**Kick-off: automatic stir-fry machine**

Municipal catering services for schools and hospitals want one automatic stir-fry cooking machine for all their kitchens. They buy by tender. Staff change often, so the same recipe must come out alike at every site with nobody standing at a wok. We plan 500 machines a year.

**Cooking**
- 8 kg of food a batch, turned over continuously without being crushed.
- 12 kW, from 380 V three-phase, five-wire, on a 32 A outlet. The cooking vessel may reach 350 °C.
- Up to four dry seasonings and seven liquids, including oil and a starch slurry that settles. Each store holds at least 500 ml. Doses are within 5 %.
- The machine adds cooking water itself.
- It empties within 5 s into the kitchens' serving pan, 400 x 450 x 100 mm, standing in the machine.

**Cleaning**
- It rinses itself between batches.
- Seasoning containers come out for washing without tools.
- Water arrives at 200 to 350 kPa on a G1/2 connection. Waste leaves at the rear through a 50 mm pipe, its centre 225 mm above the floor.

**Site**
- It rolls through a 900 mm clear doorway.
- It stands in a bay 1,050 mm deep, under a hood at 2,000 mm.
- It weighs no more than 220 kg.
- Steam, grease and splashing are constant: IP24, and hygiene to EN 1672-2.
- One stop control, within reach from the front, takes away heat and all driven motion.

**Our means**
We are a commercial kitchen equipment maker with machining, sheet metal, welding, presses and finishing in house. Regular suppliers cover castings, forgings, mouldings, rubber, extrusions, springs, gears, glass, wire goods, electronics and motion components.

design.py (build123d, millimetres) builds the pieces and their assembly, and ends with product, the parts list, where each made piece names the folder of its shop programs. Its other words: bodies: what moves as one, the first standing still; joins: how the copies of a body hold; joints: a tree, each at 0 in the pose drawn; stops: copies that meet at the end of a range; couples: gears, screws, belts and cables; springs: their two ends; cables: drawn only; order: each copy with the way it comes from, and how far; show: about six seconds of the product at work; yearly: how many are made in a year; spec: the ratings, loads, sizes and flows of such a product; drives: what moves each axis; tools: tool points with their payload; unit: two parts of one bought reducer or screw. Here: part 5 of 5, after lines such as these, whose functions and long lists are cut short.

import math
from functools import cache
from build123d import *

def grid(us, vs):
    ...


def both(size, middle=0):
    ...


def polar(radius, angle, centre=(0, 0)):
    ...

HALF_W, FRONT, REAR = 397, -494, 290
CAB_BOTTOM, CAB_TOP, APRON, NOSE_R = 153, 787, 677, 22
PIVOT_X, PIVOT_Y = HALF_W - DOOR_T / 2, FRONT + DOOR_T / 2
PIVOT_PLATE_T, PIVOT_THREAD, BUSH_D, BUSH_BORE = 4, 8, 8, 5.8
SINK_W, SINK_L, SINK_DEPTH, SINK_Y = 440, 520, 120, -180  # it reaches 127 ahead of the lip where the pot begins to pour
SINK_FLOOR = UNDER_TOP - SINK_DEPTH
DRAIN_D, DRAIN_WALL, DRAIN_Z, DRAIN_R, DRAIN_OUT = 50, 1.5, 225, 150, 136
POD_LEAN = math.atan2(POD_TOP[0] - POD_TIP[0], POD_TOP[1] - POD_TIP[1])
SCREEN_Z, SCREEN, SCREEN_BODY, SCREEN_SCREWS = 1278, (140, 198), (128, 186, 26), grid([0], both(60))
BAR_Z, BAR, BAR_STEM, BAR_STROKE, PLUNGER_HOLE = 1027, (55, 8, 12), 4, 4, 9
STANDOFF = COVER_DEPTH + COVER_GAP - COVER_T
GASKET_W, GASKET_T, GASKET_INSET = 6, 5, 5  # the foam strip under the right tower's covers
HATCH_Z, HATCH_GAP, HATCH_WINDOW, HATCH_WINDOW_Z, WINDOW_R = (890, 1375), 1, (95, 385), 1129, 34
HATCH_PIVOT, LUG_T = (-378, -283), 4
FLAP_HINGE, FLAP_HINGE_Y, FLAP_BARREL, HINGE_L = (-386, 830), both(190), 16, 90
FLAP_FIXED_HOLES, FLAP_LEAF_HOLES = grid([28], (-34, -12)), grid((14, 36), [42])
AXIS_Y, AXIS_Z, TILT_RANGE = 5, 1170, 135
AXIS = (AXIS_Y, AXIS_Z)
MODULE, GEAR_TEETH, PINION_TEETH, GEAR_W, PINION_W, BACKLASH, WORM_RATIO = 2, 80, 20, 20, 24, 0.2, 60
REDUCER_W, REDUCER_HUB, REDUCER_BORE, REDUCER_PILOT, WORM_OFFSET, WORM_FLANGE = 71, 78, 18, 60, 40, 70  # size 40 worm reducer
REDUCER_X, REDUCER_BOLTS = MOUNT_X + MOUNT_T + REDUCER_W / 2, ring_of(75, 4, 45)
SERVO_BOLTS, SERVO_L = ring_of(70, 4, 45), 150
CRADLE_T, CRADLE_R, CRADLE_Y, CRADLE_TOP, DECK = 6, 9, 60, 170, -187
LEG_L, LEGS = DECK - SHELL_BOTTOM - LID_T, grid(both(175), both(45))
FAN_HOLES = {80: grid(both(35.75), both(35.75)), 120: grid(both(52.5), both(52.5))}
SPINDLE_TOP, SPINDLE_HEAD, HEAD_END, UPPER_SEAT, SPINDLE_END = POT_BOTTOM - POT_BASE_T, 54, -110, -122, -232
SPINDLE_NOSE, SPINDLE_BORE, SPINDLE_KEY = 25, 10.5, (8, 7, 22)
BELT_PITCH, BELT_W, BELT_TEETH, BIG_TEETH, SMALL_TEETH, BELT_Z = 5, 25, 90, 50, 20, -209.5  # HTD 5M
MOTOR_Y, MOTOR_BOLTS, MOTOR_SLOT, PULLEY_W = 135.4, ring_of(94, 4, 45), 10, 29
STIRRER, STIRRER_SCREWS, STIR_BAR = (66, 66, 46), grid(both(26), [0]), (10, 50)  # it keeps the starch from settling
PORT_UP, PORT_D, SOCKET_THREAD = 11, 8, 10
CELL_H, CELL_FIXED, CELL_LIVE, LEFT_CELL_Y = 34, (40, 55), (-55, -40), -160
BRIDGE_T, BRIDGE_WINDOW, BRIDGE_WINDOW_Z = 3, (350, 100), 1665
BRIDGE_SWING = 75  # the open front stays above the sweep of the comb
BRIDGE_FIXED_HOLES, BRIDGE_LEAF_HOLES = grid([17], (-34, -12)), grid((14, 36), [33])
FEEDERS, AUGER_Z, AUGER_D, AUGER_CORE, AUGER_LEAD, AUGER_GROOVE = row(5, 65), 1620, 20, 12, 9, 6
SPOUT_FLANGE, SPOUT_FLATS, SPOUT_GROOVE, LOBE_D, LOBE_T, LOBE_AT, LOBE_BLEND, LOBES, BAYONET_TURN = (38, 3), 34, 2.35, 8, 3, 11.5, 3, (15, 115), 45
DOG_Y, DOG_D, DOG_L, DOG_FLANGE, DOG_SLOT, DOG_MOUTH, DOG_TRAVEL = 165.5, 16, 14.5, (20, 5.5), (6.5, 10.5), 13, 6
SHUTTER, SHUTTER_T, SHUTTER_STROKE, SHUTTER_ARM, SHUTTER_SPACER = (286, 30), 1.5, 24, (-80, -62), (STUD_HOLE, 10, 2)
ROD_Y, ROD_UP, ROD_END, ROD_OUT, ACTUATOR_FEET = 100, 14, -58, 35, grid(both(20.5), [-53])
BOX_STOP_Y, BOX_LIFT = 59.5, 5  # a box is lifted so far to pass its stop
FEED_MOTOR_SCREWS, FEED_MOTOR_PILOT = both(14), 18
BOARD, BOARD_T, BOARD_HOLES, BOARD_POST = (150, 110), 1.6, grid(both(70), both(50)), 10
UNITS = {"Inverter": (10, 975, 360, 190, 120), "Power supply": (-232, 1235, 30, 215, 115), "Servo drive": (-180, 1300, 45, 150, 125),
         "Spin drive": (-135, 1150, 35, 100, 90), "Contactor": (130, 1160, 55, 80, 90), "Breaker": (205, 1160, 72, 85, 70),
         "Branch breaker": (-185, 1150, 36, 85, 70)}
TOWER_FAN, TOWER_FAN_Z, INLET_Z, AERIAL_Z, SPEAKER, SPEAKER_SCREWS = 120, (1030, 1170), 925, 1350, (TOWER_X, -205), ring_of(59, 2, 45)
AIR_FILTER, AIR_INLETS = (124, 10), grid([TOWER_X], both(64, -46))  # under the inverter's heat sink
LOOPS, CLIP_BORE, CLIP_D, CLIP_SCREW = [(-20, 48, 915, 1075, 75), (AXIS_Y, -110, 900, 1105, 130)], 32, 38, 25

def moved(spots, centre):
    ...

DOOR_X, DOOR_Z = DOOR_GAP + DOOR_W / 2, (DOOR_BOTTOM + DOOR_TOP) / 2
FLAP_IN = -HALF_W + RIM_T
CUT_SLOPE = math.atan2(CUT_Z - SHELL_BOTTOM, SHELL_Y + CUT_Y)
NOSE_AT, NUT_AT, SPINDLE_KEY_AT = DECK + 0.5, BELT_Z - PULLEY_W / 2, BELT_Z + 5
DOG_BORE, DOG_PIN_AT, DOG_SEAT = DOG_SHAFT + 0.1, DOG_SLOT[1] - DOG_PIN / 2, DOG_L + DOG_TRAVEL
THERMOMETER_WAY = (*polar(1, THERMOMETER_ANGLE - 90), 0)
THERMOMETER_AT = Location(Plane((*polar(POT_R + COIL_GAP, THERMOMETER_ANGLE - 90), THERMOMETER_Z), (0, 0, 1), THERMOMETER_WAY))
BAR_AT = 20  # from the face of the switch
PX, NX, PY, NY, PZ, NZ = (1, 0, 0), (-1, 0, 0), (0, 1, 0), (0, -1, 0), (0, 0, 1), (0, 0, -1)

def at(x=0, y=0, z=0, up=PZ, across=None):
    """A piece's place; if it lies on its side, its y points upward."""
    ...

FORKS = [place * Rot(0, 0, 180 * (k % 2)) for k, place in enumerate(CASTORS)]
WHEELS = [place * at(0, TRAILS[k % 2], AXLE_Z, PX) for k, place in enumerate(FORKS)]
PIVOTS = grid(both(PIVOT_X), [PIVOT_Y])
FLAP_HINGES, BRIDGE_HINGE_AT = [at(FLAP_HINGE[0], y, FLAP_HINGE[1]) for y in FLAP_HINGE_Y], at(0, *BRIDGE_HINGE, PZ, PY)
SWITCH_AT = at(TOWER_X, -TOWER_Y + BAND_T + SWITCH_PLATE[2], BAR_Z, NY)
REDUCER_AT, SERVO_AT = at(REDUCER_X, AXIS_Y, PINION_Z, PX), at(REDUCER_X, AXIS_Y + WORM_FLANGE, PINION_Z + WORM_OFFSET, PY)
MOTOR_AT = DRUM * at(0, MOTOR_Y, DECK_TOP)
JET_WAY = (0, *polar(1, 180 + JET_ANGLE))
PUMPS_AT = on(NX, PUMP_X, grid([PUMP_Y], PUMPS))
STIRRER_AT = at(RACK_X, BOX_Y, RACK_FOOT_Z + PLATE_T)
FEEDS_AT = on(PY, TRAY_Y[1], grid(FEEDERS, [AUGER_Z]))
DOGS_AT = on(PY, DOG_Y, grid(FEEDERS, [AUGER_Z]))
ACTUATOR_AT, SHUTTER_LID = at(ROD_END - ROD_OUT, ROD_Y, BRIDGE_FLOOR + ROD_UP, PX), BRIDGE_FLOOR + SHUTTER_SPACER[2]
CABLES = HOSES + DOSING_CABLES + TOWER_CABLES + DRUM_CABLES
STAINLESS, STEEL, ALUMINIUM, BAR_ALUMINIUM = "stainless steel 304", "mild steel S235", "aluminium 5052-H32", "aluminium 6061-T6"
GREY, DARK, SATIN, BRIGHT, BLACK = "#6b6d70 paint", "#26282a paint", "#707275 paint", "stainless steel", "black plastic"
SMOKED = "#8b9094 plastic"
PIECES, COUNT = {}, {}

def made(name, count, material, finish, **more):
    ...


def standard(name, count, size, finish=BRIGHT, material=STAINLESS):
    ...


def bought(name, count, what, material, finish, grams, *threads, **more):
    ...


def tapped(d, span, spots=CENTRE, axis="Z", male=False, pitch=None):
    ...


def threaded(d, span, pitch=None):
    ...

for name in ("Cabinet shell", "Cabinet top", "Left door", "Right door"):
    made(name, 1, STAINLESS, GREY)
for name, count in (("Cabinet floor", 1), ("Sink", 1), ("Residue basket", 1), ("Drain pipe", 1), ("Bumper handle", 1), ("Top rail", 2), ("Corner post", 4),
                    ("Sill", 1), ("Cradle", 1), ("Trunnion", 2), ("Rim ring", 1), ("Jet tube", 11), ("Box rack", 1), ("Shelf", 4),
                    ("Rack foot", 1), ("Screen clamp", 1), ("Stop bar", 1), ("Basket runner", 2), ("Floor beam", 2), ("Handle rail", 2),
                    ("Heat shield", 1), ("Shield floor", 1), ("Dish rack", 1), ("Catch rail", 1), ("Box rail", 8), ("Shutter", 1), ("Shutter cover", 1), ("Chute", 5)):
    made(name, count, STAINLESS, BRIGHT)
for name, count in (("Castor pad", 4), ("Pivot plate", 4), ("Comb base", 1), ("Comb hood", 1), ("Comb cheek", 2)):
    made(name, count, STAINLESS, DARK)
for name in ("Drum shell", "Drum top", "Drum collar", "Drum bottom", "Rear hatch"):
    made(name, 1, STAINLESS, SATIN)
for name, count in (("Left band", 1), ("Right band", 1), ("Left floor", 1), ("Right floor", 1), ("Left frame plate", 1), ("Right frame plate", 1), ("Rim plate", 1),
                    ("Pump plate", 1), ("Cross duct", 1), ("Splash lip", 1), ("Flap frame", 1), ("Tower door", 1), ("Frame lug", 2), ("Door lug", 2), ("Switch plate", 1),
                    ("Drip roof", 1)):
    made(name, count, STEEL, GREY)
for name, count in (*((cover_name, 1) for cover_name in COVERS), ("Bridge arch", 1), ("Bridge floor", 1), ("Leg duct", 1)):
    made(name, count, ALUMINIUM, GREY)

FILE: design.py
for name, count in (("Tilt housing", 2), ("Stop hub", 1), ("Spacer post", 4), ("Spindle housing", 1), ("Seal cap", 1), ("Outer sleeve", 1)):
    made(name, count, BAR_ALUMINIUM, "aluminium")
for name, count in (("Liquid box", 6), ("Liquid lid", 6), ("Liquid grip", 6), ("Starch box", 1), ("Starch lid", 1), ("Starch grip", 1), ("Dry lid", 5), ("Dry grip", 5)):
    made(name, count, "copolyester", SMOKED)
made("Dry box", 5, "copolyester", "#303236 plastic")
made("Partition", 2, ALUMINIUM, "#dfe1de paint")
made("Dry tray", 1, ALUMINIUM, "aluminium")
made("Saddle", 2, ALUMINIUM, "aluminium")
made("Box stop", 1, ALUMINIUM, "aluminium")
made("Bridge frame", 1, ALUMINIUM, GREY)
made("Drive dog", 5, "stainless steel 303", BRIGHT)
made("Dog spring", 5, STAINLESS, BRIGHT)
made("Strike plate", 3, "stainless steel 430", BRIGHT)
made("Finger tab", 2, "ABS", "white plastic")
made("Tower pane", 1, "PC", "clear")
made("Bridge pane", 1, "PC", "clear")
made("Filter mat", 1, "foam", "black rubber")
made("Stop arm", 1, STEEL, "zinc steel")
made("Reducer plate", 1, STEEL, "zinc steel")
made("Bearing retainer", 1, STEEL, "zinc steel")
made("Locating ring", 1, STEEL, "zinc steel")
made("Tilt gear", 1, "steel C45", "blackened steel")
made("Tilt pinion", 1, "alloy steel 42CrMo4", "blackened steel")
made("Spindle", 1, "stainless steel 303", BRIGHT, threads=threaded(SPINDLE_NOSE, (SPINDLE_END, NUT_AT + 1), 1.5))
made("Stop post", 2, "stainless steel 303", BRIGHT)
made("Inner sleeve", 1, "stainless steel 303", BRIGHT)
# The pot is welded up with base, hub and blade, nitrided as one and blackened; the rim ring is welded on last
made("Pot", 1, "steel DC01", "blackened steel")
made("Stirring blade", 1, "steel DC01", "blackened steel")
made("Pot base", 1, STEEL, "blackened steel")
made("Pot hub", 1, STEEL, "blackened steel")
made("Auger", 5, "acetal (POM)", "white plastic")
made("Spout", 5, "acetal (POM)", BLACK)
made("Dosing board", 2, "FR4", "green")
made("Control board", 1, "FR4", "green")

for name, count, size in (
        ("Castor bolt", 16, "ISO4017 M8x16"), ("Body bolt", 4, "ISO4017 M10x16"), ("Catch screw", 10, "ISO4762 M3x18"), ("Flap base screw", 4, "ISO7380 M4x10"),
        ("Flap leaf screw", 4, "ISO7380 M4x8"), ("Screen screw", 2, "ISO7380 M4x8"), ("Door stop pin", 2, "ISO2338 6x10"), ("Stud nut", 2, "ISO4032 M4"),
        ("Trunnion screw", 12, "ISO4762 M6x14"), ("Trunnion dowel", 2, "ISO2338 6x14"), ("Hub dowel", 2, "ISO2338 6x16"), ("Housing screw", 12, "ISO4762 M5x30"),
        ("Gear screw", 6, "ISO4762 M6x20"), ("Arm screw", 6, "ISO4762 M6x25"), ("Sensor screw", 6, "ISO4762 M3x12"), ("Stop post screw", 2, "ISO4762 M8x16"),
        ("Mount screw", 8, "ISO4762 M6x16"), ("Reducer screw", 4, "ISO4762 M6x16"), ("Pinion screw", 1, "ISO4762 M6x16"), ("Servo screw", 4, "ISO4762 M5x16"),
        ("Shell screw", 4, "ISO7380 M5x8"), ("Bottom screw", 4, "ISO7380 M4x8"), ("Drum fan screw", 8, "ISO7380 M4x30"), ("Coil screw", 4, "ISO4762 M5x10"),
        ("Spindle housing screw", 4, "ISO4762 M6x16"), ("Cap screw", 4, "ISO4762 M4x18"), ("Drive pin", 2, "ISO2338 6x16"), ("Draw bolt", 1, "ISO4762 M10x140"),
        ("Spin motor screw", 4, "ISO4762 M6x18"), ("Pulley set screw", 1, "ISO4026 M4x6"), ("Comb screw", 2, "ISO7380 M4x10"), ("Cell base screw", 4, "ISO7380 M5x12"),
        ("Cell load screw", 4, "ISO7380 M5x35"), ("Pump screw", 16, "ISO4762 M4x8"), ("Arch screw", 6, "ISO10642 M5x10"), ("Arch nut", 6, "CLINCH M5"),
        ("Bridge hinge screw", 2, "ISO7380 M4x8"), ("Feed motor screw", 10, "ISO4762 M3x8"), ("Board screw", 12, "ISO4762 M3x6"), ("Unit screw", 16, "ISO4762 M4x8"),
        ("Tower fan screw", 8, "ISO7380 M4x35"), ("Aerial nut", 1, "ISO4035 M6"), ("Speaker screw", 2, "ISO4762 M3x6"), ("Earth screw", 2, "ISO4762 M5x8"),
        ("Switch screw", 2, "ISO4762 M4x8"), ("Tray nut", 2, "CLINCH M5"), ("Partition nut", 4, "CLINCH M4"),
        ("Board nut", 4, "CLINCH M3"), ("Catch nut", 2, "CLINCH M3"), ("Speaker nut", 2, "CLINCH M3"), ("Rack pin", 1, "ISO2338 6x14"),
        ("Motor washer", 4, "ISO7089 M6"), ("Earth nut", 1, "ISO4032 M5"),
        ("Hatch screw", 4, "ISO7380 M4x8"), ("Filter screw", 8, "ISO7380 M4x10"), ("Stirrer screw", 2, "ISO4762 M4x12"), ("Clip screw", 2, "ISO4762 M6x12"),
        ("Hinge stud", 2, "STUD M4x12"), ("Dog pin", 5, "ISO2338 3x16"), ("Bridge washer", 4, "ISO7089 M4"), ("Bridge nut", 8, "ISO4032 M4"), ("Rod nut", 1, "ISO10511 M4")):
    standard(name, count, size)
standard("Cover screw", 22, "ISO7380 M4x8", "blackened steel")
# What is clinched into the drum's stainless sheet is of the hardened kind that is made for it
for name, count, size in (("Comb nut", 2, "CLINCH M4"), ("Hatch nut", 4, "CLINCH M4"), ("Fan standoff", 8, "STANDOFF M4x6")):
    standard(name, count, size, material="stainless steel 420, hardened")

bought("Castor nut", 16, "weld nut DIN 929 M8", STAINLESS, BRIGHT, 6, tapped(8, (-0.9, 5.6)))
bought("Body nut", 4, "weld nut DIN 929 M10", STEEL, GREY, 10, tapped(10, (-1.15, 6.85)))
for end, what, fork_grams in (("Front", "swivel castor with brake and levelling foot, 100 x 32 PU, 150 kg", 520), ("Rear", "swivel castor with brake, 100 x 32 PU, 150 kg", 420)):
    bought(f"{end} castor plate", 2, what, "zinc steel", DARK, 295)
    bought(f"{end} castor fork", 2, what, "zinc steel", DARK, fork_grams)
    bought(f"{end} castor wheel", 2, what, "PA6", BLACK, 200)
bought("Door pull", 2, "snap-in flush pull 149 x 45", "ABS", BLACK, 30)
bought("Door bush", 4, "flanged plain bush 5.8 x 8 x 6", "PA6", BLACK, 0.3)
bought("Door pivot", 4, "dog-point pivot screw M8 x 12", STAINLESS, BRIGHT, 3, threaded(PIVOT_THREAD, (0, 7.5)))
bought("Tower door pivot", 2, "shoulder screw 5 x 4, M4", STAINLESS, BRIGHT, 2, threaded(4, (0, -4)))
bought("Magnetic catch", 4, "magnetic catch 30 N", "PA6", BLACK, 22)
bought("Flap catch", 1, "magnetic guard catch 10 N with two coded reed contacts, 24 V 2 A", "PA6", BLACK, 25)
bought("Oil can", 1, "food-grade canister 7 L with suction cap", "HDPE", "white plastic", 380)
for name, count, d, length, grams in (("Cover standoff", 22, 4, STANDOFF, 4), ("Bottom standoff", 4, 4, LEG_L, 20), ("Board standoff", 12, 3, BOARD_POST, 2),
                                      ("Hose post", 1, 6, LOOPS[0][-1], 50), ("Cable post", 1, 6, LOOPS[1][-1], 87)):
    bought(name, count, f"hexagon standoff M{d} x {length:.0f}, male-female", STAINLESS, BRIGHT, grams, threaded(d, (0, -5)), tapped(d, (length, length - 2 * d - 1)))
FLAP_HINGE_UNIT, BRIDGE_HINGE_UNIT = "torque hinge 7 N m with 90 degree stop for 50 N m", f"torque hinge 3 N m with {BRIDGE_SWING} degree stop"
bought("Flap hinge base", 2, FLAP_HINGE_UNIT, STAINLESS, GREY, 160, tapped(4, (11, 5), FLAP_FIXED_HOLES))
bought("Flap hinge leaf", 2, FLAP_HINGE_UNIT, STAINLESS, GREY, 105, tapped(4, both(2, FLAP_IN - FLAP_HINGE[0] + 2), FLAP_LEAF_HOLES, "X"))
bought("Bridge hinge base", 1, BRIDGE_HINGE_UNIT, STAINLESS, GREY, 60, tapped(4, (BRIDGE_T, BRIDGE_T + 5), BRIDGE_FIXED_HOLES))
bought("Bridge hinge leaf", 1, BRIDGE_HINGE_UNIT, STAINLESS, GREY, 50)
bought("Bridge stud", 8, "weld stud M4 x 10, aluminium", ALUMINIUM, "aluminium", 0.4, threaded(4, (1, 10)))
bought("Shutter spacer", 4, "spacer 6 x 10 x 2", STAINLESS, BRIGHT, 0.8)
bought("Dog washer", 5, "large washer 8.4 x 20 x 1.5", STAINLESS, BRIGHT, 3)
ACTUATOR_UNIT = f"captive linear actuator with NEMA 11 stepper motor and foot, {SHUTTER_STROKE} stroke, 30 N, 24 V 0.6 A"
bought("Shutter actuator", 1, ACTUATOR_UNIT, "steel", DARK, 150)
bought("Shutter rod", 1, ACTUATOR_UNIT, STAINLESS, BRIGHT, 22, threaded(4, (ROD_OUT, ROD_OUT + 9)))
bought("Breather", 1, "breather vent M12x1 with membrane, IP67", STAINLESS, DARK, 20, threaded(12, (0, -8), 1))
bought("Breather nut", 1, "lock nut M12x1", STAINLESS, BRIGHT, 4, tapped(12, (0, 4), pitch=1))
bought("Leg seal", 1, "self-adhesive EPDM foam cable seal 42 x 18 x 12", "foam", "black rubber", 1)
bought("Touch screen", 1, "8 inch panel touch computer 24 V 12 W with Wi-Fi, IP65 front", "glass", "#050505 plastic", 620,
       tapped(4, (-SCREEN_BODY[2], 8 - SCREEN_BODY[2]), SCREEN_SCREWS))
STOP_UNIT = "latching stop push switch, 2 NC, 24 V 3 A"
bought("Stop switch", 1, STOP_UNIT, "PA6-GF30", BLACK, 45)
bought("Stop plunger", 1, STOP_UNIT, STAINLESS, BRIGHT, 18, threaded(BAR_STEM, (BAR_AT, BAR_AT + 5.5)))
bought("Tilt seal", 2, "shaft seal DIN 3760 70 x 90 x 10 FKM", "rubber FKM", "black rubber", 33)
bought("Spin seal", 1, "shaft seal DIN 3760 40 x 52 x 7 FKM", "rubber FKM", "black rubber", 9)
for name, what, outer, inner in (("Tilt", "self-aligning ball bearing 1212, 60 x 110 x 22, greased", 560, 340), ("Spin", "ball bearing 6006-2Z, 30 x 55 x 13, hot-running grease", 80, 38)):
    bought(f"{name} bearing outer ring", 2, what, "bearing steel 100Cr6", "bright steel", outer)
    bought(f"{name} bearing inner ring", 2, what, "bearing steel 100Cr6", "bright steel", inner)
bought("Encoder ring", 1, "magnetic code ring 70 x 90 x 10", STAINLESS, "blackened steel", 150)
bought("Encoder head", 1, "absolute magnetic encoder read head, 17 bit, 5 V", "PBT-GF30", BLACK, 35)
bought("Limit switch", 2, "inductive limit switch 24 V PNP, 3 mm", "PBT-GF30", "orange plastic", 35)
bought("Stop sleeve", 2, "buffer sleeve 19.5 x 28 x 24", "rubber NBR", "black rubber", 9)
REDUCER_UNIT, SERVO_UNIT = "worm reducer size 40, 60:1, 36 N m, hollow shaft 18", "AC servo motor 230 V 400 W, 1.27 N m, 3000 rpm, with 24 V spring brake and encoder"
bought("Reducer housing", 1, REDUCER_UNIT, "aluminium A380", "#3d5f8f paint", 1450, tapped(6, (-REDUCER_W / 2, 13 - REDUCER_W / 2), REDUCER_BOLTS),
       tapped(5, (WORM_FLANGE, WORM_FLANGE - 10), moved(SERVO_BOLTS, (WORM_OFFSET, 0)), "X"))
bought("Reducer wheel", 1, REDUCER_UNIT, "phosphor bronze", "bronze", 620)
bought("Reducer worm", 1, REDUCER_UNIT, "case-hardening steel 16MnCr5", "bright steel", 230)
bought("Servo motor", 1, SERVO_UNIT, "aluminium", DARK, 1350)
bought("Servo rotor", 1, SERVO_UNIT, "steel C45", "bright steel", 400)
bought("Pinion key", 1, "parallel key DIN 6885 6 x 6 x 40", "steel C45", "bright steel", 11)
bought("Spindle key", 1, "parallel key DIN 6885 8 x 7 x 22", "steel C45", "bright steel", 9)
bought("Pinion washer", 1, "large washer 6.6 x 24 x 2", STAINLESS, BRIGHT, 6)
bought("Mount washer", 8, "heavy washer DIN 7349 M6, 6.4 x 17 x 3", STAINLESS, BRIGHT, 4.6)
bought("Drum fan", 2, "fan 80 x 25, 24 V 4 W, IP55", "PBT-GF30 V0", BLACK, 90)
bought("Tower fan", 2, "fan 120 x 25, 24 V 8 W", "PBT-GF30 V0", BLACK, 180)
bought("Air filter", 4, "louvred vent with filter mat 124 x 124 x 10, IP54, with M4 inserts", "PC-ABS V0", BLACK, 70, tapped(4, (0, AIR_FILTER[1] - 1), FAN_HOLES[TOWER_FAN]))
COIL_UNIT = "saddle induction coil 12 kW, potted litz wire on a mica-faced PPS former with ferrites, thermistor and thermal cut-out"
bought("Coil former", 1, COIL_UNIT, "PPS-GF40", "#8a6a45 plastic", 950,
       [{"male": False, "d": 12, "pitch": 1, "from": [*(THERMOMETER_AT * at(z=14)).position], "to": [*THERMOMETER_AT.position]}])
bought("Coil winding", 1, COIL_UNIT, "copper", "copper", 1250)
bought("Ferrite bar", 5, COIL_UNIT, "ferrite", BLACK, 110)
bought("Pot thermometer", 1, "miniature infrared thermometer M12x1, 0 to 600 C, 24 V", STAINLESS, BRIGHT, 40, threaded(12, (0, 14), 1))
bought("Fume probe", 1, "air temperature probe M12, Pt1000", STAINLESS, DARK, 25, threaded(12, (0, 18), 1))
bought("Probe nut", 1, "lock nut M12x1", STAINLESS, BRIGHT, 4, tapped(12, (0, 4), pitch=1))
bought("Draw bolt washer", 1, "spring lock washer M10, DIN 7980, square section, 10.2 x 16 x 2.5", "zinc steel", "zinc steel", 2.3)
bought("Lock nut", 1, "bearing lock nut KM5, M25x1.5", "steel C45", "bright steel", 28, tapped(SPINDLE_NOSE, (0, 7), pitch=1.5))
SPIN_UNIT = "brushless gear motor 230 V 200 W, 20:1, 150 rpm, 8 N m, Hall sensors, IP65"
bought("Spin motor", 1, SPIN_UNIT, "aluminium", DARK, 2100, tapped(6, (0, 14), MOTOR_BOLTS))
bought("Spin motor shaft", 1, SPIN_UNIT, "steel C45", "bright steel", 110)
bought("Spindle pulley", 1, "timing pulley HTD 5M, 50 teeth, 25 mm belt, bore 25 with keyway", "aluminium", "aluminium", 340)
bought("Motor pulley", 1, "timing pulley HTD 5M, 20 teeth, 25 mm belt, bore 12 with keyway", "aluminium", "aluminium", 60, tapped(4, (13, 6), [(0, DECK - BELT_Z - 4)], "Y"))
bought("Timing belt", 1, f"timing belt HTD 5M, {BELT_W} wide, endless, {BELT_TEETH * BELT_PITCH} long, {BELT_TEETH} teeth", "rubber", "black rubber", 38, flexible=True)
bought("Nozzle", 11, "weld-on jet nozzle 3 mm, for 6 mm tube", STAINLESS, BRIGHT, 2.5)
bought("Hose barb", 11, "weld-on hose barb 4 mm, for 6 mm tube", STAINLESS, BRIGHT, 3)
bought("Load cell", 2, "single-point load cell 20 kg, 2 mV/V", "aluminium", "aluminium", 230, tapped(5, (0, 14), grid(CELL_FIXED, [0])))
bought("Rack coupling", 7, "valved quick coupling for liquids, panel thread M10x1, 20 N detent, 4 mm barb", STAINLESS, BRIGHT, 7, threaded(SOCKET_THREAD, (0, 12), 1))
bought("Coupling nut", 7, "panel nut M10x1", STAINLESS, BRIGHT, 3, tapped(SOCKET_THREAD, (0, 5), pitch=1))
bought("Box coupling", 7, "valved coupling plug 4 mm, with a spigot for spin welding", "copolyester", "white plastic", 1)
PUMP_UNIT, FEED_UNIT = "peristaltic pump 600 ml/min with NEMA 17 stepper motor, 24 V 1.2 A", "NEMA 17 stepper motor with 5:1 planetary gearbox and cross-drilled shaft, 24 V 1 A, 1.1 N m"
bought("Pump", 8, PUMP_UNIT, "PC", "#d98a2b plastic", 370)
bought("Pump rotor", 8, PUMP_UNIT, "acetal (POM)", "white plastic", 30)
STIRRER_UNIT = "built-in magnetic stirrer drive with brushless motor, 24 V 3 W, 500 rpm"
bought("Stirrer", 1, STIRRER_UNIT, "PP-GF30", BLACK, 170, tapped(4, (0, 9), STIRRER_SCREWS))
bought("Stirrer rotor", 1, STIRRER_UNIT, "steel", "bright steel", 70)
bought("Stir bar", 1, "magnetic stirring bar 10 x 50, PTFE coated", "PTFE", "white plastic", 14)
bought("Feed motor", 5, FEED_UNIT, "steel", DARK, 400, tapped(3, (0, 7), grid(FEED_MOTOR_SCREWS, [0])))
bought("Feed motor shaft", 5, FEED_UNIT, "steel C45", "bright steel", 22)
bought("Water valve", 1, "three-outlet solenoid water valve 24 V 3 x 5 W, G1/2, with check valve and flow meter", "PA6-GF30", BLACK, 330, threaded(21, (0, 14), 1.814))
bought("Valve nut", 1, "back nut G1/2", STAINLESS, BRIGHT, 11, tapped(21, (0, 5), pitch=1.814))
bought("Inverter", 1, "induction inverter module 380 V 3-phase 12 kW with mains filter, heat sink, blower and isolated RS-485 port", "aluminium", "aluminium", 6500)
bought("Power supply", 1, "enclosed power supply 230 V to 24 V 350 W", "aluminium", "aluminium", 760)
bought("Servo drive", 1, "servo drive 230 V 400 W, 8.4 A peak, with torque limit and safe torque off", "PC-ABS V0", BLACK, 800)
bought("Spin drive", 1, "brushless motor drive 230 V 200 W, 3 A peak", "PC-ABS V0", BLACK, 350)
bought("Contactor", 1, "contactor 3-pole 40 A, 24 V coil", "PA6-GF30 V0", "light grey plastic", 520)
bought("Breaker", 1, "residual-current and overcurrent circuit breaker (RCBO) 4-pole C32 30 mA with neutral and earth terminals", "PA6-GF30 V0", "light grey plastic", 480)
bought("Branch breaker", 1, "two single-pole circuit breakers C10, 230 V", "PA6-GF30 V0", "light grey plastic", 230)
bought("Mains inlet", 1, "heavy-duty mains inlet socket with its plug, 5-pole 400 V 40 A, IP65", "aluminium A380", DARK, 480, threaded(32, (0, -14), 1.5))
bought("Inlet nut", 1, "lock nut M32x1.5", STAINLESS, BRIGHT, 18, tapped(32, (0, 5), pitch=1.5))
bought("Earth stud", 1, "weld stud M5 x 10, aluminium", ALUMINIUM, "aluminium", 0.6, threaded(5, (1, 10)))
bought("Earth lug", 3, "ring cable lug M5, 4 mm2", "copper", "tin", 2)
bought("Earth washer", 3, "spring lock washer M5, DIN 127 B, 5.1 x 9.2 x 1.2", "zinc steel", "zinc steel", 0.4)
bought("Floor grommet", 1, "rubber grommet for a 35 mm hole, 35 x 28, 2 mm panel", "rubber", "black rubber", 5, flexible=True)
bought("Left floor grommet", 1, "rubber grommet for a 35 mm hole, 35 x 28, 4 mm panel", "rubber", "black rubber", 6, flexible=True)
bought("Oil grommet", 1, "rubber grommet for a 12 mm hole, 12 x 8, 2 mm panel", "rubber", "black rubber", 1, flexible=True)
bought("Partition bush", 2, "cable bush 21 x 25, flanged", "PA6", BLACK, 1.2)
bought("Leg bush", 1, "split cable bush 7.2 x 20, flanged", "PA6", BLACK, 1.4)
bought("Cable sleeve", 2, "liner tube 34 x 36 x 54", "PA6", "white plastic", 7)
bought("Loop clip", 2, "P-clip 32 mm, band 15 wide, rubber-lined steel, M6", "zinc steel", "black rubber", 22)
bought("Hose grip", 1, "slit multi-hole cable clamp insert 36, for 11 hoses", "silicone", "black rubber", 26)
bought("Cable grip", 1, "slit multi-hole cable clamp insert 36, for 8 cables", "silicone", "black rubber", 30)
bought("Hub gasket", 2, "soft EPDM foam sealing ring 110 x 126 x 21", "foam", "black rubber", 5)  # squeezed to 15 between frame plate and cover
bought("Cover gasket", 2, f"self-adhesive EPDM foam strip {GASKET_W} x {GASKET_T}", "foam", "black rubber", 10)
bought("Aerial", 1, "Wi-Fi aerial, M6 bulkhead", "ABS", BLACK, 9, threaded(6, (0, -9)))
bought("Speaker", 1, "waterproof speaker 50 mm, 8 ohm 3 W, IP65", "steel", BLACK, 55)


def n(name, first=None, last=None):
    """Copies of a piece: all, one, or a run of them."""
    return [f"{name}-{k}" for k in (range(first, (last or first) + 1) if first else range(1, COUNT[name] + 1))]


def every(*names):
    return [copy for name in names for copy in n(name)]


def one(name, k=1):
    return f"{name}-{k}"


# ---- What moves
CASTOR_NAMES = [(end, k) for k in (1, 2) for end in ("Front", "Rear")]
BODIES = {
    "frame": every("Cabinet floor"),
    "drum": every("Cradle", "Drum shell", "Drum top", "Drum collar", "Drum bottom", "Shell screw", "Bottom standoff", "Bottom screw", "Drum fan", "Drum fan screw",
                  "Coil former", "Coil winding", "Ferrite bar", "Coil screw", "Pot thermometer", "Spindle housing", "Spindle housing screw", "Spin bearing outer ring",
                  "Outer sleeve", "Seal cap", "Spin seal", "Cap screw", "Spin motor", "Spin motor screw", "Timing belt", "Comb base", "Comb hood", "Comb cheek",
                  "Jet tube", "Nozzle", "Comb screw", "Trunnion", "Trunnion screw", "Trunnion dowel", "Hub dowel", "Tilt bearing inner ring", "Tilt gear",
                  "Gear screw", "Stop hub", "Stop arm", "Arm screw", "Encoder ring", "Cable sleeve", "Hose grip", "Cable grip", "Heat shield", "Shield floor", "Comb nut", "Hose barb",
                  "Motor washer", "Fan standoff", "Filter mat", "Rear hatch", "Hatch nut", "Hatch screw") + n("Earth lug", 2) + n("Earth washer", 2) + n("Earth screw", 2),
    "pot": every("Pot", "Pot base", "Pot hub", "Rim ring", "Stirring blade", "Spindle", "Drive pin", "Spindle key", "Spindle pulley", "Lock nut", "Draw bolt", "Draw bolt washer",
                 "Spin bearing inner ring", "Inner sleeve"),
    "spin shaft": every("Spin motor shaft", "Motor pulley", "Pulley set screw"),
    "pinion": every("Tilt pinion", "Pinion key", "Pinion washer", "Pinion screw", "Reducer wheel"),
    "tilt rotor": every("Servo rotor", "Reducer worm"),
    **{f"auger {k}": [one(name, k) for name in ("Auger", "Feed motor shaft", "Dog pin", "Dog washer", "Dog spring")] for k in range(1, 6)},
    **{f"dog {k}": n("Drive dog", k) for k in range(1, 6)},
    "shutter": every("Shutter", "Shutter rod", "Rod nut"),
    **{f"pump {k}": n("Pump rotor", k) for k in range(1, 9)},
    "stirrer": every("Stirrer rotor"),
    **{f"{side.lower()} door": [one(f"{side} door"), one("Door pull", k), one("Strike plate", k), one("Door bush", k), one("Door bush", k + 2)] for k, side in ((1, "Left"), (2, "Right"))},
    "tower door": every("Tower door", "Tower pane", "Door lug"),
    "side flap": every("Flap frame", "Left outer cover", "Flap hinge leaf", "Flap leaf screw") + n("Finger tab", 1) + n("Cover standoff", 15, 18) + n("Cover screw", 15, 18),
    "bridge front": every("Bridge front", "Bridge frame", "Bridge pane", "Bridge hinge leaf", "Hinge stud", "Stud nut") + n("Finger tab", 2) + n("Strike plate", 3),
    "stop bar": every("Stop plunger", "Stop bar"),
    **{f"{end.lower()} {part} {k}": n(f"{end} castor {part}", k) for end, k in CASTOR_NAMES for part in ("fork", "wheel")},
}


def hinge(name, on_body, point, axis, moves=None, **more):
    return {"name": name, "type": "hinge", "on": on_body, "moves": moves or name, "at": list(point), "axis": list(axis), **more}


def slide(name, on_body, point, axis, stroke, **more):
    return {**hinge(name, on_body, point, axis, range=[0, stroke], **more), "type": "slide"}


DOOR_OPEN = 192  # until its face meets the side wall
JOINTS = [
    hinge("tilt", "frame", (0, *AXIS), PX, "drum", range=[0, TILT_RANGE]),
    hinge("spin", "drum", (0, AXIS_Y, AXIS_Z + UPPER_SEAT), PZ, "pot"),
    hinge("spin shaft", "drum", MOTOR_AT.position, PZ),
    hinge("pinion", "frame", REDUCER_AT.position, PX),
    hinge("tilt rotor", "frame", SERVO_AT.position, PY),
    *[hinge(f"auger {k}", "frame", place.position, PY) for k, place in enumerate(FEEDS_AT, 1)],
    *[slide(f"dog {k}", f"auger {k}", place.position, PY, DOG_TRAVEL) for k, place in enumerate(DOGS_AT, 1)],
    slide("shutter", "frame", ACTUATOR_AT.position, PX, SHUTTER_STROKE),
    *[hinge(f"pump {k}", "frame", place.position, NX) for k, place in enumerate(PUMPS_AT, 1)],
    hinge("stirrer", "frame", STIRRER_AT.position, PZ),
    hinge("left door", "frame", (*PIVOTS[0], DOOR_Z), NZ, range=[0, DOOR_OPEN], holds_by=["Magnetic catch-1", "Strike plate-1"]),
    hinge("right door", "frame", (*PIVOTS[1], DOOR_Z), PZ, range=[0, DOOR_OPEN], holds_by=["Magnetic catch-2", "Strike plate-2"]),
    hinge("tower door", "frame", (*HATCH_PIVOT, HATCH_WINDOW_Z), NZ, range=[0, 90], holds_by=["Magnetic catch-3", "Tower door-1"]),
    hinge("side flap", "frame", FLAP_HINGES[0].position, NY, range=[0, 90], holds_by=["Flap hinge base-1", "Flap hinge leaf-1"]),
    hinge("bridge front", "frame", BRIDGE_HINGE_AT.position, PX, range=[0, BRIDGE_SWING], holds_by=["Bridge hinge base-1", "Bridge hinge leaf-1"]),
    slide("stop bar", "frame", SWITCH_AT.position, PY, BAR_STROKE, holds_by=["Stop switch-1", "Stop plunger-1"]),
    *[hinge(f"{end.lower()} fork {k}", "frame", place.position, PZ) for (end, k), place in zip(CASTOR_NAMES, FORKS)],
    *[hinge(f"{end.lower()} wheel {k}", f"{end.lower()} fork {k}", place.position, PX) for (end, k), place in zip(CASTOR_NAMES, WHEELS)],
]
STOPS = [{"joint": joint, "at": value, "between": pair} for joint, value, *pair in (
    ("left door", 0, "Strike plate-1", "Magnetic catch-1"), ("left door", DOOR_OPEN, "Left door-1", "Cabinet shell-1"),
    ("right door", 0, "Strike plate-2", "Magnetic catch-2"), ("right door", DOOR_OPEN, "Right door-1", "Cabinet shell-1"),
    ("tower door", 0, "Tower door-1", "Magnetic catch-3"), ("tower door", 90, "Tower door-1", "Door stop pin-1"),
    ("side flap", 0, "Flap frame-1", "Flap catch-1"), ("side flap", 90, "Flap hinge leaf-1", "Flap hinge base-1"),
    ("bridge front", 0, "Strike plate-3", "Magnetic catch-4"), ("bridge front", BRIDGE_SWING, "Bridge hinge leaf-1", "Bridge hinge base-1"),
    ("stop bar", 0, "Stop plunger-1", "Stop switch-1"), ("stop bar", BAR_STROKE, "Stop plunger-1", "Stop switch-1"),
    *(("shutter", value, "Shutter rod-1", "Shutter actuator-1") for value in (0, SHUTTER_STROKE)),
    *((f"dog {k}", value, one("Drive dog", k), one(other, k)) for k in range(1, 6) for value, other in ((0, "Dog pin"), (DOG_TRAVEL, "Dog washer"))))]
SPRINGS = [{"copy": one("Dog spring", k), "from": [f"auger {k}", [x, DOG_Y + DOG_SEAT, AUGER_Z]], "to": [f"dog {k}", [x, DOG_Y + DOG_FLANGE[1], AUGER_Z]]}
           for k, x in enumerate(FEEDERS, 1)]


def joins(kind, ones, others):
    """Many copies to one, or two lists pair by pair."""
    ones, others = (n(c) if isinstance(c, str) else c for c in (ones, others))
    return [[a, others[k * len(others) // len(ones)], kind] for k, a in enumerate(ones)]


JOINS = [
    # Cabinet: TIG seams; nuts and strikes are projection- and spot-welded
    *joins("weld", every("Cabinet shell", "Corner post", "Floor beam", "Sill", "Castor pad") + n("Pivot plate", 1, 2), "Cabinet floor"),
    *joins("weld", every("Cabinet top", "Drain pipe", "Bumper handle", "Handle rail", "Top rail"), "Cabinet shell"),
    *joins("weld", every("Sink", "Catch rail") + n("Pivot plate", 3, 4), "Cabinet top"), *joins("weld", "Drain pipe", "Sink"), *joins("weld", "Corner post", "Top rail"),
    *joins("weld", "Castor nut", "Castor pad"), *joins("weld", "Basket runner", "Residue basket"), *joins("rests", "Basket runner", "Sink"),
    *joins("rests", "Dish rack", "Residue basket"), *joins("rests", "Oil can", "Cabinet floor"),
    *joins("weld", n("Strike plate", 1, 2), every("Left door", "Right door")), *joins("snap", "Door pull", every("Left door", "Right door")),
    *joins("press", n("Door bush", 1, 2), every("Left door", "Right door")), *joins("press", n("Door bush", 3, 4), every("Left door", "Right door")),
    *joins("glue", "Door pivot", "Pivot plate"),  # thread locker
    # Tower frame: stitch welds on the inside
    *joins("weld", every("Left floor", "Left frame plate", "Pump plate", "Frame lug", "Cross duct") + n("Body nut", 1, 2), "Left band"),
    *joins("weld", every("Right floor", "Right frame plate", "Rim plate", "Switch plate", "Cross duct") + n("Body nut", 3, 4), "Right band"),
    *joins("weld", every("Left frame plate", "Pump plate"), "Left floor"), *joins("weld", every("Right frame plate", "Rim plate"), "Right floor"),
    *joins("weld", "Splash lip", "Cross duct"), *joins("press", "Arch nut", every("Left band", "Right band")), *joins("press", "Door stop pin", "Frame lug"),
    *joins("weld", "Door lug", "Tower door"), *joins("glue", "Tower pane", "Tower door"), *joins("glue", "Finger tab", every("Left outer cover", "Bridge front")),
    *joins("snap", every("Left floor grommet", "Floor grommet"), every("Left floor", "Right floor")), *joins("snap", "Oil grommet", "Left band"), *joins("press", "Leg bush", "Left band"),
    *joins("weld", "Earth stud", "Right outer cover"), *joins("weld", "Drip roof", "Left frame plate"),
    # Tilt axis
    *joins("press", "Trunnion dowel", "Cradle"), *joins("press", "Hub dowel", "Trunnion"), *joins("press", "Tilt seal", "Tilt housing"),
    *joins("press", "Tilt bearing inner ring", "Trunnion"), *joins("glue", "Encoder ring", "Stop hub"),
    *joins("press", "Stop sleeve", "Stop post"), *joins("glue", "Cable sleeve", "Trunnion"), *joins("press", every("Hose grip", "Cable grip"), "Trunnion"),
    *joins("glue", "Hub gasket", every("Left frame plate", "Right frame plate")), *joins("glue", "Cover gasket", every("Right frame plate", "Rim plate")),
    # Drum and pot
    *joins("weld", every("Drum shell", "Drum collar", "Heat shield"), "Drum top"), *joins("weld", "Shield floor", "Heat shield"),
    *joins("press", "Comb nut", "Drum top"), *joins("press", "Hatch nut", "Drum shell"), *joins("press", "Fan standoff", "Drum bottom"),
    *joins("weld", every("Pot base", "Pot hub", "Rim ring", "Stirring blade"), "Pot"),
    *joins("weld", every("Jet tube", "Comb hood"), "Comb base"), *joins("weld", "Comb cheek", "Comb hood"), *joins("weld", "Nozzle", "Jet tube"), *joins("weld", "Hose barb", "Jet tube"),
    *joins("press", "Spin seal", "Seal cap"), *joins("press", "Drive pin", "Spindle"),
    *joins("glue", "Coil winding", "Coil former"), *joins("glue", "Ferrite bar", "Coil winding"),
    # Liquid module; the grips are welded ultrasonically, their energy directors are left off
    # Each box rests on its shelf, and the detent of its coupling keeps it home
    *joins("weld", "Shelf", "Box rack"), *joins("weld", "Rack foot", n("Shelf", 1)), *joins("press", "Rack pin", "Left frame plate"), *joins("press", "Speaker nut", "Right floor"),
    *joins("weld", "Box coupling", every("Starch box", "Liquid box")), *joins("weld", every("Starch grip", "Liquid grip"), every("Starch box", "Liquid box")),
    *joins("rests", every("Starch lid", "Liquid lid"), every("Starch box", "Liquid box")), *joins("rests", "Starch box", n("Shelf", 1)),
    *joins("rests", "Liquid box", n("Shelf", 2, 4)), *joins("weld", "Box rail", "Shelf"), *joins("rests", "Stir bar", "Starch box"),
    # Thread locker on what turns or shakes
    *joins("glue", every("Arm screw", "Gear screw"), "Trunnion"), *joins("glue", every("Trunnion screw", "Spindle housing screw", "Coil screw"), "Cradle"),
    *joins("glue", "Pinion screw", "Tilt pinion"), *joins("glue", n("Mount screw", 1, 4), "Spacer post"), *joins("glue", n("Mount screw", 5, 8), "Spacer post"),
    *joins("glue", "Lock nut", "Spindle"), *joins("glue", "Pulley set screw", "Motor pulley"), *joins("glue", "Spin motor screw", "Spin motor"),
    *joins("glue", "Stop post screw", "Stop post"), *joins("glue", "Stop bar", "Stop plunger"),
    # Bridge
    *joins("weld", every("Bridge floor", "Partition") + n("Bridge stud", 7, 8), "Bridge arch"), *joins("weld", "Partition", "Bridge floor"), *joins("weld", every("Saddle", "Box stop"), "Dry tray"),
    *joins("press", "Tray nut", "Dry tray"), *joins("press", "Partition bush", "Partition"), *joins("press", "Partition nut", "Partition"),
    *joins("press", "Board nut", n("Partition", 1)), *joins("press", "Catch nut", n("Partition", 2)),
    *joins("press", "Hinge stud", "Bridge frame"), *joins("glue", every("Bridge pane", "Bridge frame"), "Bridge front"), *joins("glue", n("Strike plate", 3), "Bridge frame"),
    *joins("weld", n("Bridge stud", 1, 6), "Bridge floor"), *joins("weld", "Chute", "Shutter cover"), *joins("glue", "Leg seal", "Bridge arch"),
    *joins("press", "Dog pin", "Feed motor shaft"),
    *joins("weld", "Dry grip", "Dry box"), *joins("rests", "Dry lid", "Dry box"),
    *joins("rests", "Dry box", n("Saddle", 1)), *joins("rests", "Dry box", n("Saddle", 2)),
]


# ---- Order of assembly
def put(copies, way=None, travel=200):
    step = {"put": n(copies) if isinstance(copies, str) and copies[0] != "@" else [copies] if isinstance(copies, str) else copies}
    return {**step, "from": list(way), "travel": travel} if way else step


def lead(copies, *moves):
    """Put in along several moves, given from its place outward."""
    return {**put(copies), "path": [[travel * c for c in way] for way, travel in moves]}


def group(name, *steps):
    return {"group": name, "steps": list(steps)}


SCREEN_OUT = (0, -math.cos(POD_LEAN), math.sin(POD_LEAN))
SCREEN_IN = tuple(-c for c in SCREEN_OUT)
SLOPE_IN = (0, math.sin(CUT_SLOPE), math.cos(CUT_SLOPE))
CABINET_STEPS = [
    *[group(f"pad {k}", put(n("Castor pad", k)), put(n("Castor nut", 4 * k - 3, 4 * k), PZ)) for k in range(1, 5)],
    group("basket", put("Residue basket"), put("Basket runner", NZ)),
    group("walls", put("Cabinet shell"), put("Handle rail", NY, 900)),
    group("worktop", put("Cabinet top"), put("Sink", NZ), put(n("Pivot plate", 3, 4), PY), put("Catch rail", NZ)),
    *[group(f"{side.lower()} door", put(f"{side} door"), put(n("Strike plate", k), PY), put(n("Door pull", k), NY), put(n("Door bush", k), NZ), put(n("Door bush", k + 2), PZ))
      for k, side in ((1, "Left"), (2, "Right"))],
    put("Cabinet floor"), put([f"@pad {k}" for k in range(1, 5)], NZ), put(n("Pivot plate", 1, 2), NZ), put("Corner post", PZ), put("Floor beam", PZ),
    put("Sill", PZ), put("Top rail", PZ), put("@walls", PY, 900), put("Bumper handle", PY), put("Drain pipe", NY, 1000), put("@worktop", NY, 900),
    *[put([one(f"{end} castor {part}", k) for part in ("plate", "fork", "wheel")], NZ) for end, k in CASTOR_NAMES], put("Castor bolt", NZ),
    put(n("Magnetic catch", 1, 2), NY), lead(n("Catch screw", 1, 4), (NZ, 40), (NY, 100)), lead("Oil can", (PZ, 30), (NY, 800)), put("@basket", PZ), put("Dish rack", PZ),
    lead(n("Door pivot", 3, 4), (PZ, 30), (PY, 40), (NZ, 100), (NY, 100)),
]
DRUM_STEPS = [
    group("spindle", put("Spindle"), put("Drive pin", PZ)),
    group("seal cap", put("Seal cap"), put("Spin seal", PZ)),
    group("drum wall", put("Drum shell"), lead("Hatch nut", (NY, 100), (PZ, 400))),
    group("shell", put("Drum top"), put("Comb nut", NZ), put("Drum collar", PZ), put("Heat shield", NZ), put("Shield floor", NZ), put("@drum wall", NZ, 500)),
    group("pot", put("Pot"), put("Pot base", NZ), put("Pot hub", PZ, 450), lead("Stirring blade", (NX, 50), (PZ, 300)), put("Rim ring", PZ)),
    group("comb", put("Comb base"), put("Jet tube", PZ), put("Comb hood", PZ), put(n("Comb cheek", 1), NX), put(n("Comb cheek", 2), PX), put("Nozzle", JET_WAY),
          put("Hose barb", NZ)),
    group("bottom", put("Drum bottom"), put("Fan standoff", SLOPE_IN), put("Filter mat", SLOPE_IN), put("Drum fan", SLOPE_IN), put("Drum fan screw", SLOPE_IN)),
    group("drum", put("Cradle"), put("Spindle housing", PZ, 450), put("Spindle housing screw", PZ, 450),
          put(n("Spin bearing outer ring", 1) + n("Spin bearing inner ring", 1), PZ, 450), put("Outer sleeve", PZ, 450), put("Inner sleeve", PZ, 450),
          put(n("Spin bearing outer ring", 2) + n("Spin bearing inner ring", 2), PZ, 450), put("@seal cap", PZ, 450), put("Cap screw", PZ, 450), put("@spindle", PZ, 450),
          lead("Spindle key", (PX, 20), (NZ, 100)), put("Spindle pulley", NZ), put("Lock nut", NZ), put(every("Spin motor", "Spin motor shaft"), PZ, 450),
          put("Motor washer", NZ), put("Spin motor screw", NZ), put("Motor pulley", NZ), put("Pulley set screw", PY),
          {"put": n("Timing belt"), "in_place": "wound"},  # endless: it is looped over the pulleys with the motor slid in
          put(n("Earth lug", 2), PZ, 450), put(n("Earth washer", 2), PZ, 450), put(n("Earth screw", 2), PZ, 450),
          put("Bottom standoff", NZ), put(every("Coil former", "Coil winding", "Ferrite bar"), NY), put("Pot thermometer", THERMOMETER_WAY),
          lead(n("Coil screw", 1, 2), (NX, 40), (PY, 200)), lead(n("Coil screw", 3, 4), (PX, 40), (PY, 200)),
          put("@shell", PZ, 500), put(n("Shell screw", 1, 2) + n("Trunnion dowel", 1), NX), put(n("Shell screw", 3, 4) + n("Trunnion dowel", 2), PX),
          put("@pot", PZ, 450), put("Draw bolt washer", NZ), put("Draw bolt", NZ),
          put("@comb", PZ), put("Comb screw", PZ)),
]

BRIDGE_STEPS = [
    group("dry tray", put("Dry tray"), put("Tray nut", PZ), put(every("Saddle", "Box stop"), PZ), *[put(n("Feed motor", k) + n("Feed motor shaft", k), PY) for k in range(1, 6)],
          lead("Feed motor screw", (NY, 15), (PZ, 100)), *[lead(name, (NY, 17), (PZ, 100)) for name in ("Dog washer", "Dog spring")], lead("Drive dog", (NY, 10), (PZ, 100)),
          {**put("Dog pin", PZ), "aside": {copy: [0, DOG_TRAVEL, 0] for copy in n("Drive dog")}},
          put(n("Load cell", 2), NZ), put(n("Cell load screw", 3, 4), NZ)),
    group("shutter cover", put("Shutter cover"), put("Chute", PZ)),
    group("rear cover", put("Bridge rear cover"), put("Breather", PY), put("Breather nut", NY)),
    group("bridge frame", put("Bridge frame"), put("Hinge stud", NY)),
    group("bridge front", put("Bridge front"), put("@bridge frame", PY), put("Bridge pane", PY), put(n("Strike plate", 3), PY), put(n("Finger tab", 2), PZ),
          put(every("Bridge hinge base", "Bridge hinge leaf"), PY), put("Stud nut", PY)),
    *[group(f"dry box {k}", put(n("Dry box", k)), put(n("Dry grip", k), NY), put(n("Auger", k), NY),
            {**put(n("Spout", k), NY), "turn": {"at": [x, 0, AUGER_Z], "axis": NY, "angle": BAYONET_TURN}}, put(n("Dry lid", k), PZ)) for k, x in enumerate(FEEDERS, 1)],
    *[group(f"partition {k}", put(n("Partition", k)), put(n(nuts), inward), put(n("Partition nut", 2 * k - 1, 2 * k), NY, 300))
      for k, nuts, inward in ((1, "Board nut", PX), (2, "Catch nut", NX))],
    group("bridge", put("Bridge arch"), put("Bridge floor", NZ), put(["@partition 1", "@partition 2"], PY, 300),
          lead(n("Bridge stud", 1, 6), (PZ, 12), (NY, 200)), lead(n("Bridge stud", 7, 8), (PX, 12), (PY, 100)),
          lead("Leg seal", (PZ, 55), (PY, 100)), *[lead(copies, (PX, 11), (PY, 100)) for copies in ("Leg duct", n("Bridge washer", 3, 4), n("Bridge nut", 7, 8))],
          lead("Shutter", (PZ, 12), (NY, 200)), {**lead(every("Shutter actuator", "Shutter rod"), (PZ, 30), (NY, 200)), "aside": {"Shutter-1": [12, 0, 0]}},
          lead("Rod nut", (PX, 10), (PZ, 30), (NY, 200)),
          *[lead(copies, (PZ, 30), (NY, 200)) for copies in (n("Bridge washer", 1, 2), n("Bridge nut", 5, 6), "Shutter spacer", "@shutter cover", n("Bridge nut", 1, 4))],
          lead(n("Partition bush", 1), (PX, 30), (PY, 100)), lead(n("Partition bush", 2), (NX, 30), (PY, 100)),
          lead(n("Board standoff", 5, 8), (NX, 20), (NY, 250)), put(n("Dosing board", 2), NY, 250),
          lead(n("Board screw", 5, 8), (NX, 20), (NY, 250)), put(n("Magnetic catch", 4), NY), lead(n("Catch screw", 7, 8), (PX, 30), (NY, 100)),
          put("Fume probe", NZ), lead("Probe nut", (PZ, 30), (PY, 100)), put("@dry tray", PY, 300), put(n("Cell base screw", 3, 4), NZ),
          lead([f"@dry box {k}" for k in range(1, 6)], (PZ, BOX_LIFT + 0.5), (NY, 300)), put(n("Cover standoff", 19, 22), PY), put("@rear cover", PY), put(n("Cover screw", 19, 22), PY),
          put("@bridge front", NY), put("Bridge hinge screw", NZ)),
]
BODY_STEPS = [
    group("left tower", put("Left band"), lead("Oil grommet", (PZ, 20), (NX, 150)), lead(n("Body nut", 1, 2), (PZ, 20), (NX, 150)), put("Left frame plate", PX), put("Left floor", NX),
          put("Pump plate", NX), put("Drip roof", NX), put("Frame lug", NX), lead(n("Arch nut", 1, 3), (NZ, 20), (NX, 150))),
    group("right tower", put("Right band"), lead(n("Body nut", 3, 4), (PZ, 20), (PX, 150)), lead(n("Arch nut", 4, 6), (NZ, 20), (PX, 150)), put("Switch plate", PX),
          put("Right frame plate", NX), put("Right floor", PX), lead("Speaker nut", (NZ, 10), (PX, 200)), put("Rim plate", PX)),
    *[group(f"trunnion {k}", put(n("Trunnion", k)), put(n("Hub dowel", k), out), put(n("Cable sleeve", k), out)) for k, out in ((1, NX), (2, PX))],
    *[group(f"housing {k}", put(n("Tilt housing", k)), put(n("Tilt seal", k), inward)) for k, inward in ((1, PX), (2, NX))],
    group("stop hub", put("Stop hub"), put("Encoder ring", NX)),
    *[group(f"stop post {k}", put(n("Stop post", k)), put(n("Stop sleeve", k), NX)) for k in (1, 2)],
    group("pinion", put("Tilt pinion"), put("Pinion key", (0, *polar(1, 180 / PINION_TEETH)))),
    group("tilt drive", put("Reducer plate"), put(every("Reducer housing", "Reducer wheel", "Reducer worm"), PX), put("Reducer screw", NX), put("@pinion", NX),
          put("Pinion washer", PX), put("Pinion screw", PX), put(every("Servo motor", "Servo rotor"), PY), put("Servo screw", PY)),
    group("rack", put("Box rack"), put("Shelf", NY), put("Box rail", NY), put("Rack foot", NZ), put("Rack coupling", NY), put("Coupling nut", PY),
          put(every("Stirrer", "Stirrer rotor"), NY), put("Stirrer screw", NZ), put(n("Load cell", 1), NZ), put(n("Cell load screw", 1, 2), NZ)),
    *[group(f"wet box {k}", put([box]), put([handle], NY), put(n("Box coupling", k), PY), *[put("Stir bar", PZ)] * (k == 1), put([cap], PZ))
      for k, (box, handle, cap) in enumerate(zip(*(every(f"Starch {part}", f"Liquid {part}") for part in ("box", "grip", "lid"))), 1)],
    group("tower door", put("Tower door"), put("Door lug", PY), put("Tower pane", PY)),
    group("right cover", put("Right outer cover"), put("Earth stud", NX), put(n("Earth lug", 3), NX), put(n("Earth washer", 3), NX), put("Earth nut", NX)),
    group("flap cover", put("Left outer cover"), put(n("Finger tab", 1), PZ)),
    group("body", put("Cross duct"), put("@left tower", NX), put("@right tower", PX), put("Splash lip", PY),
          lead("Left floor grommet", (PZ, 20), (NY, 130), (NX, 200)), lead("Floor grommet", (PZ, 20), (PX, 200)),
          lead(n("Door stop pin", 1), (PZ, 20), (NX, 100)), lead(n("Door stop pin", 2), (NZ, 20), (NX, 100)),
          lead(n("Cover standoff", 1, 4), (PX, 40), (PZ, 650)), lead(n("Cover standoff", 5, 9), (NX, 40), (PZ, 650)),
          lead("Water valve", (NY, 72), (PZ, 30), (PX, 180), (PZ, 550)), put("Valve nut", PY),
          put(["@stop post 1", "@stop post 2"], NX), put("Stop post screw", PX, 100), put("Rack pin", PX, 100),
          put("Spacer post", PX), put(n("Mount washer", 5, 8), NX, 100), put(n("Mount screw", 5, 8), NX, 100),
          put(n("Hub gasket", 1), PX, 100), put(n("Hub gasket", 2), NX, 100), lead(n("Cover gasket", 1), (PZ, 1), (NX, 40), (NY, 700)),
          lead("Left inner cover", (PX, 1), (PZ, 3), (PX, 40), (NY, 700)), lead("Right inner cover", (NX, 1), (PZ, 3), (NX, 40), (NY, 700)),
          lead(n("Cover screw", 1, 4), (PX, 40), (PZ, 650)), lead(n("Cover screw", 5, 9), (NX, 40), (PZ, 650)), put("@drum", PZ, 650),
          *[step for k, out in ((1, NX), (2, PX)) for step in (
              put(f"@trunnion {k}", out, 250), put(n("Trunnion screw", 6 * k - 5, 6 * k), out, 250), put(f"@housing {k}", out), *[put("Locating ring", out)] * (k == 1),
              put(n("Tilt bearing outer ring", k) + n("Tilt bearing inner ring", k), out), *[put("Bearing retainer", out)] * (k == 1), put(n("Housing screw", 6 * k - 5, 6 * k), out))],
          put("Tilt gear", PX), put("Gear screw", PX), lead(n("Board standoff", 9, 12), (PX, 60), (NY, 20), (PX, 150)), lead("Control board", (PX, 60), (NY, 20), (PX, 150)), lead(n("Board screw", 9, 12), (PX, 60), (NY, 20), (PX, 150)),
          put("Touch screen", SCREEN_OUT), lead("Screen clamp", (SCREEN_IN, 60), (PX, 200)), lead("Screen screw", (SCREEN_IN, 60), (PX, 200)),
          lead(every("Stop switch", "Stop plunger"), (PY, 60), (PX, 200)), lead("Switch screw", (PY, 60), (PX, 200)), put("Stop bar", NY),
          lead("Speaker", (PZ, 70), (PX, 200)), lead("Speaker screw", (PZ, 70), (PX, 200)), put(n("Air filter", 1, 2), PY), lead("Tower fan", (NY, 40), (PX, 200)),
          lead("Tower fan screw", (NY, 45), (PX, 200)), put(n("Air filter", 3, 4), PX), lead("Filter screw", (PZ, 30), (PX, 200)),
          put("Mains inlet", PY), lead("Inlet nut", (NY, 40), (PX, 200)), put("Aerial", PY), lead("Aerial nut", (NY, 40), (PX, 200)),
          put(every(*UNITS), PX), put("Unit screw", PX), put(n("Earth lug", 1), PX), put(n("Earth washer", 1), PX), put(n("Earth screw", 1), PX),
          put("@tilt drive", PX), put(n("Mount washer", 1, 4), PX), put(n("Mount screw", 1, 4), PX),
          put("@stop hub", NX), put("Encoder head", NX), put("Limit switch", NX), put("Sensor screw", NX), put("Stop arm", NX), put("Arm screw", NX),
          # hoses and cables go through the bare liners with their plugs on, and are caught through the open bottom and hatch; the slit grips follow
          put("Hose grip", NX), put("Cable grip", PX), lead("@bottom", (NZ, 45), (NY, 650)), put("Bottom screw", NZ), put("Rear hatch", PY), put("Hatch screw", PY),
          *[step for k, post, out in ((1, "Hose post", NX), (2, "Cable post", PX)) for step in (put(post, out), put(n("Loop clip", k), out), put(n("Clip screw", k), out))],
          put(n("Board standoff", 1, 4), NX), put(n("Dosing board", 1), NX), put(n("Board screw", 1, 4), NX),
          put(n("Magnetic catch", 3), NY), put(n("Catch screw", 5, 6), NX), put("Flap catch", NX), lead(n("Catch screw", 9, 10), (NY, 40), (NX, 100)),
          put("@rack", NX), put(n("Cell base screw", 1, 2), NZ),
          *[put(n("Flap hinge base", k) + n("Flap hinge leaf", k), NX) for k in (1, 2)], lead("Flap base screw", (PZ, 20), (NX, 100)),
          *[put(n("Pump", k) + n("Pump rotor", k), NX) for k in range(1, 9)], put("Pump screw", NX),
          put([f"@wet box {k}" for k in range(1, 8)], NY, 300), put("@tower door", NY),
          lead(n("Tower door pivot", 1), (PZ, 12), (NX, 100)), lead(n("Tower door pivot", 2), (NZ, 12), (NX, 100)),
          put("@bridge", PZ), put("Arch screw", PZ, 400), lead("Leg bush", (NZ, 20), (NY, 130), (NX, 200)),
          put("Flap frame", NX), put("Flap leaf screw", NX), put(n("Cover standoff", 15, 18), NX), put("@flap cover", NX), put(n("Cover screw", 15, 18), NX),
          put(n("Cover standoff", 10, 14), PX), put(n("Cover gasket", 2), PX), put("@right cover", PX), put(n("Cover screw", 10, 14), PX)),
]
ORDER = [
    *DRUM_STEPS, *BRIDGE_STEPS, *BODY_STEPS, *CABINET_STEPS, put("@body", PZ), lead("Body bolt", (NZ, 300), (NY, 800)),
    # the doors are lifted on to their upper pivots, and swung in at the bottom
    {**lead(["@left door", "@right door"], (NZ, 8), (NY, 100)), "turn": {"at": [0, PIVOT_Y, APRON - 2], "axis": PX, "angle": -2.5}}, put(n("Door pivot", 1, 2), NZ),
]

TILT_RATIO = GEAR_TEETH / PINION_TEETH
product = {
    "name": "Stir-fry cooking robot",
    "yearly": 500,
    "pieces": PIECES,
    "bodies": BODIES,
    "joins": JOINS,
    "joints": JOINTS,
    "stops": STOPS,
    "springs": SPRINGS,
    "couples": [
        {"follows": "pinion", "drive": "tilt", "ratio": -TILT_RATIO, "between": ["Tilt pinion-1", "Tilt gear-1"]},
        {"follows": "tilt rotor", "drive": "pinion", "ratio": WORM_RATIO, "between": ["Reducer worm-1", "Reducer wheel-1"], "unit": True},
        {"follows": "spin shaft", "drive": "spin", "between": ["Motor pulley-1", "Spindle pulley-1"], "belt": "Timing belt-1"},
    ],
    "drives": [
        # the Servo drive's limit is set to 1.2 N m, which is the reducer's 36 N m
        {"joint": "tilt", "by": ["Servo motor-1", "Servo rotor-1"], "rated": 100, "peak": 140, "speed": 40, "brake": True},
        {"joint": "spin", "by": ["Spin motor-1", "Spin motor shaft-1"], "rated": 18, "peak": 25, "speed": 360},
        *[{"joint": f"auger {k}", "by": [one("Feed motor", k), one("Feed motor shaft", k)], "rated": 0.7, "peak": 1.1, "speed": 720} for k in range(1, 6)],
        *[{"joint": f"pump {k}", "by": [one("Pump", k), one("Pump rotor", k)], "rated": 0.35, "peak": 0.5, "speed": 2100} for k in range(1, 9)],
        {"joint": "stirrer", "by": ["Stirrer-1", "Stirrer rotor-1"], "rated": 0.025, "peak": 0.04, "speed": 3000},
        {"joint": "shutter", "by": ["Shutter actuator-1", "Shutter rod-1"], "rated": 30, "peak": 45, "speed": 48},
    ],
    "tools": [{"on": "Pot-1", "at": [0, AXIS_Y, AXIS_Z + 100], "payload_kg": 8}],
    "cables": CABLES,
    "order": ORDER,
    "show": [
        {"move": {"shutter": SHUTTER_STROKE, "stirrer": 720, "spin": 60}, "seconds": 0.8},
        {"move": {**{f"auger {k}": 360 for k in range(1, 6)}, **{f"pump {k}": 720 for k in range(1, 9)}, "stirrer": 1620, "spin": 150}, "seconds": 1},
        {"move": {"shutter": 0, "tilt": 45, "spin": 420}, "seconds": 1.2},
        {"move": {"spin": 900}, "seconds": 1.4, "steady": True},
        {"move": {"tilt": TILT_RANGE, "spin": 1080}, "seconds": 2.3},
        {"move": {"tilt": 0}, "seconds": 3.4},
    ],
    "spec": {"size": [827, 920, 1769], "grams": 180000, "volts": 380, "watts": 12000, "ip": 24, "hot": {"Pot-1": 350},
             "flows": [{"of": "water", "bar": 0, "in": [0, SINK_Y, SINK_FLOOR - 5], "out": [0, REAR + DRAIN_OUT - 5, DRAIN_Z], "bore": 40}]},
}
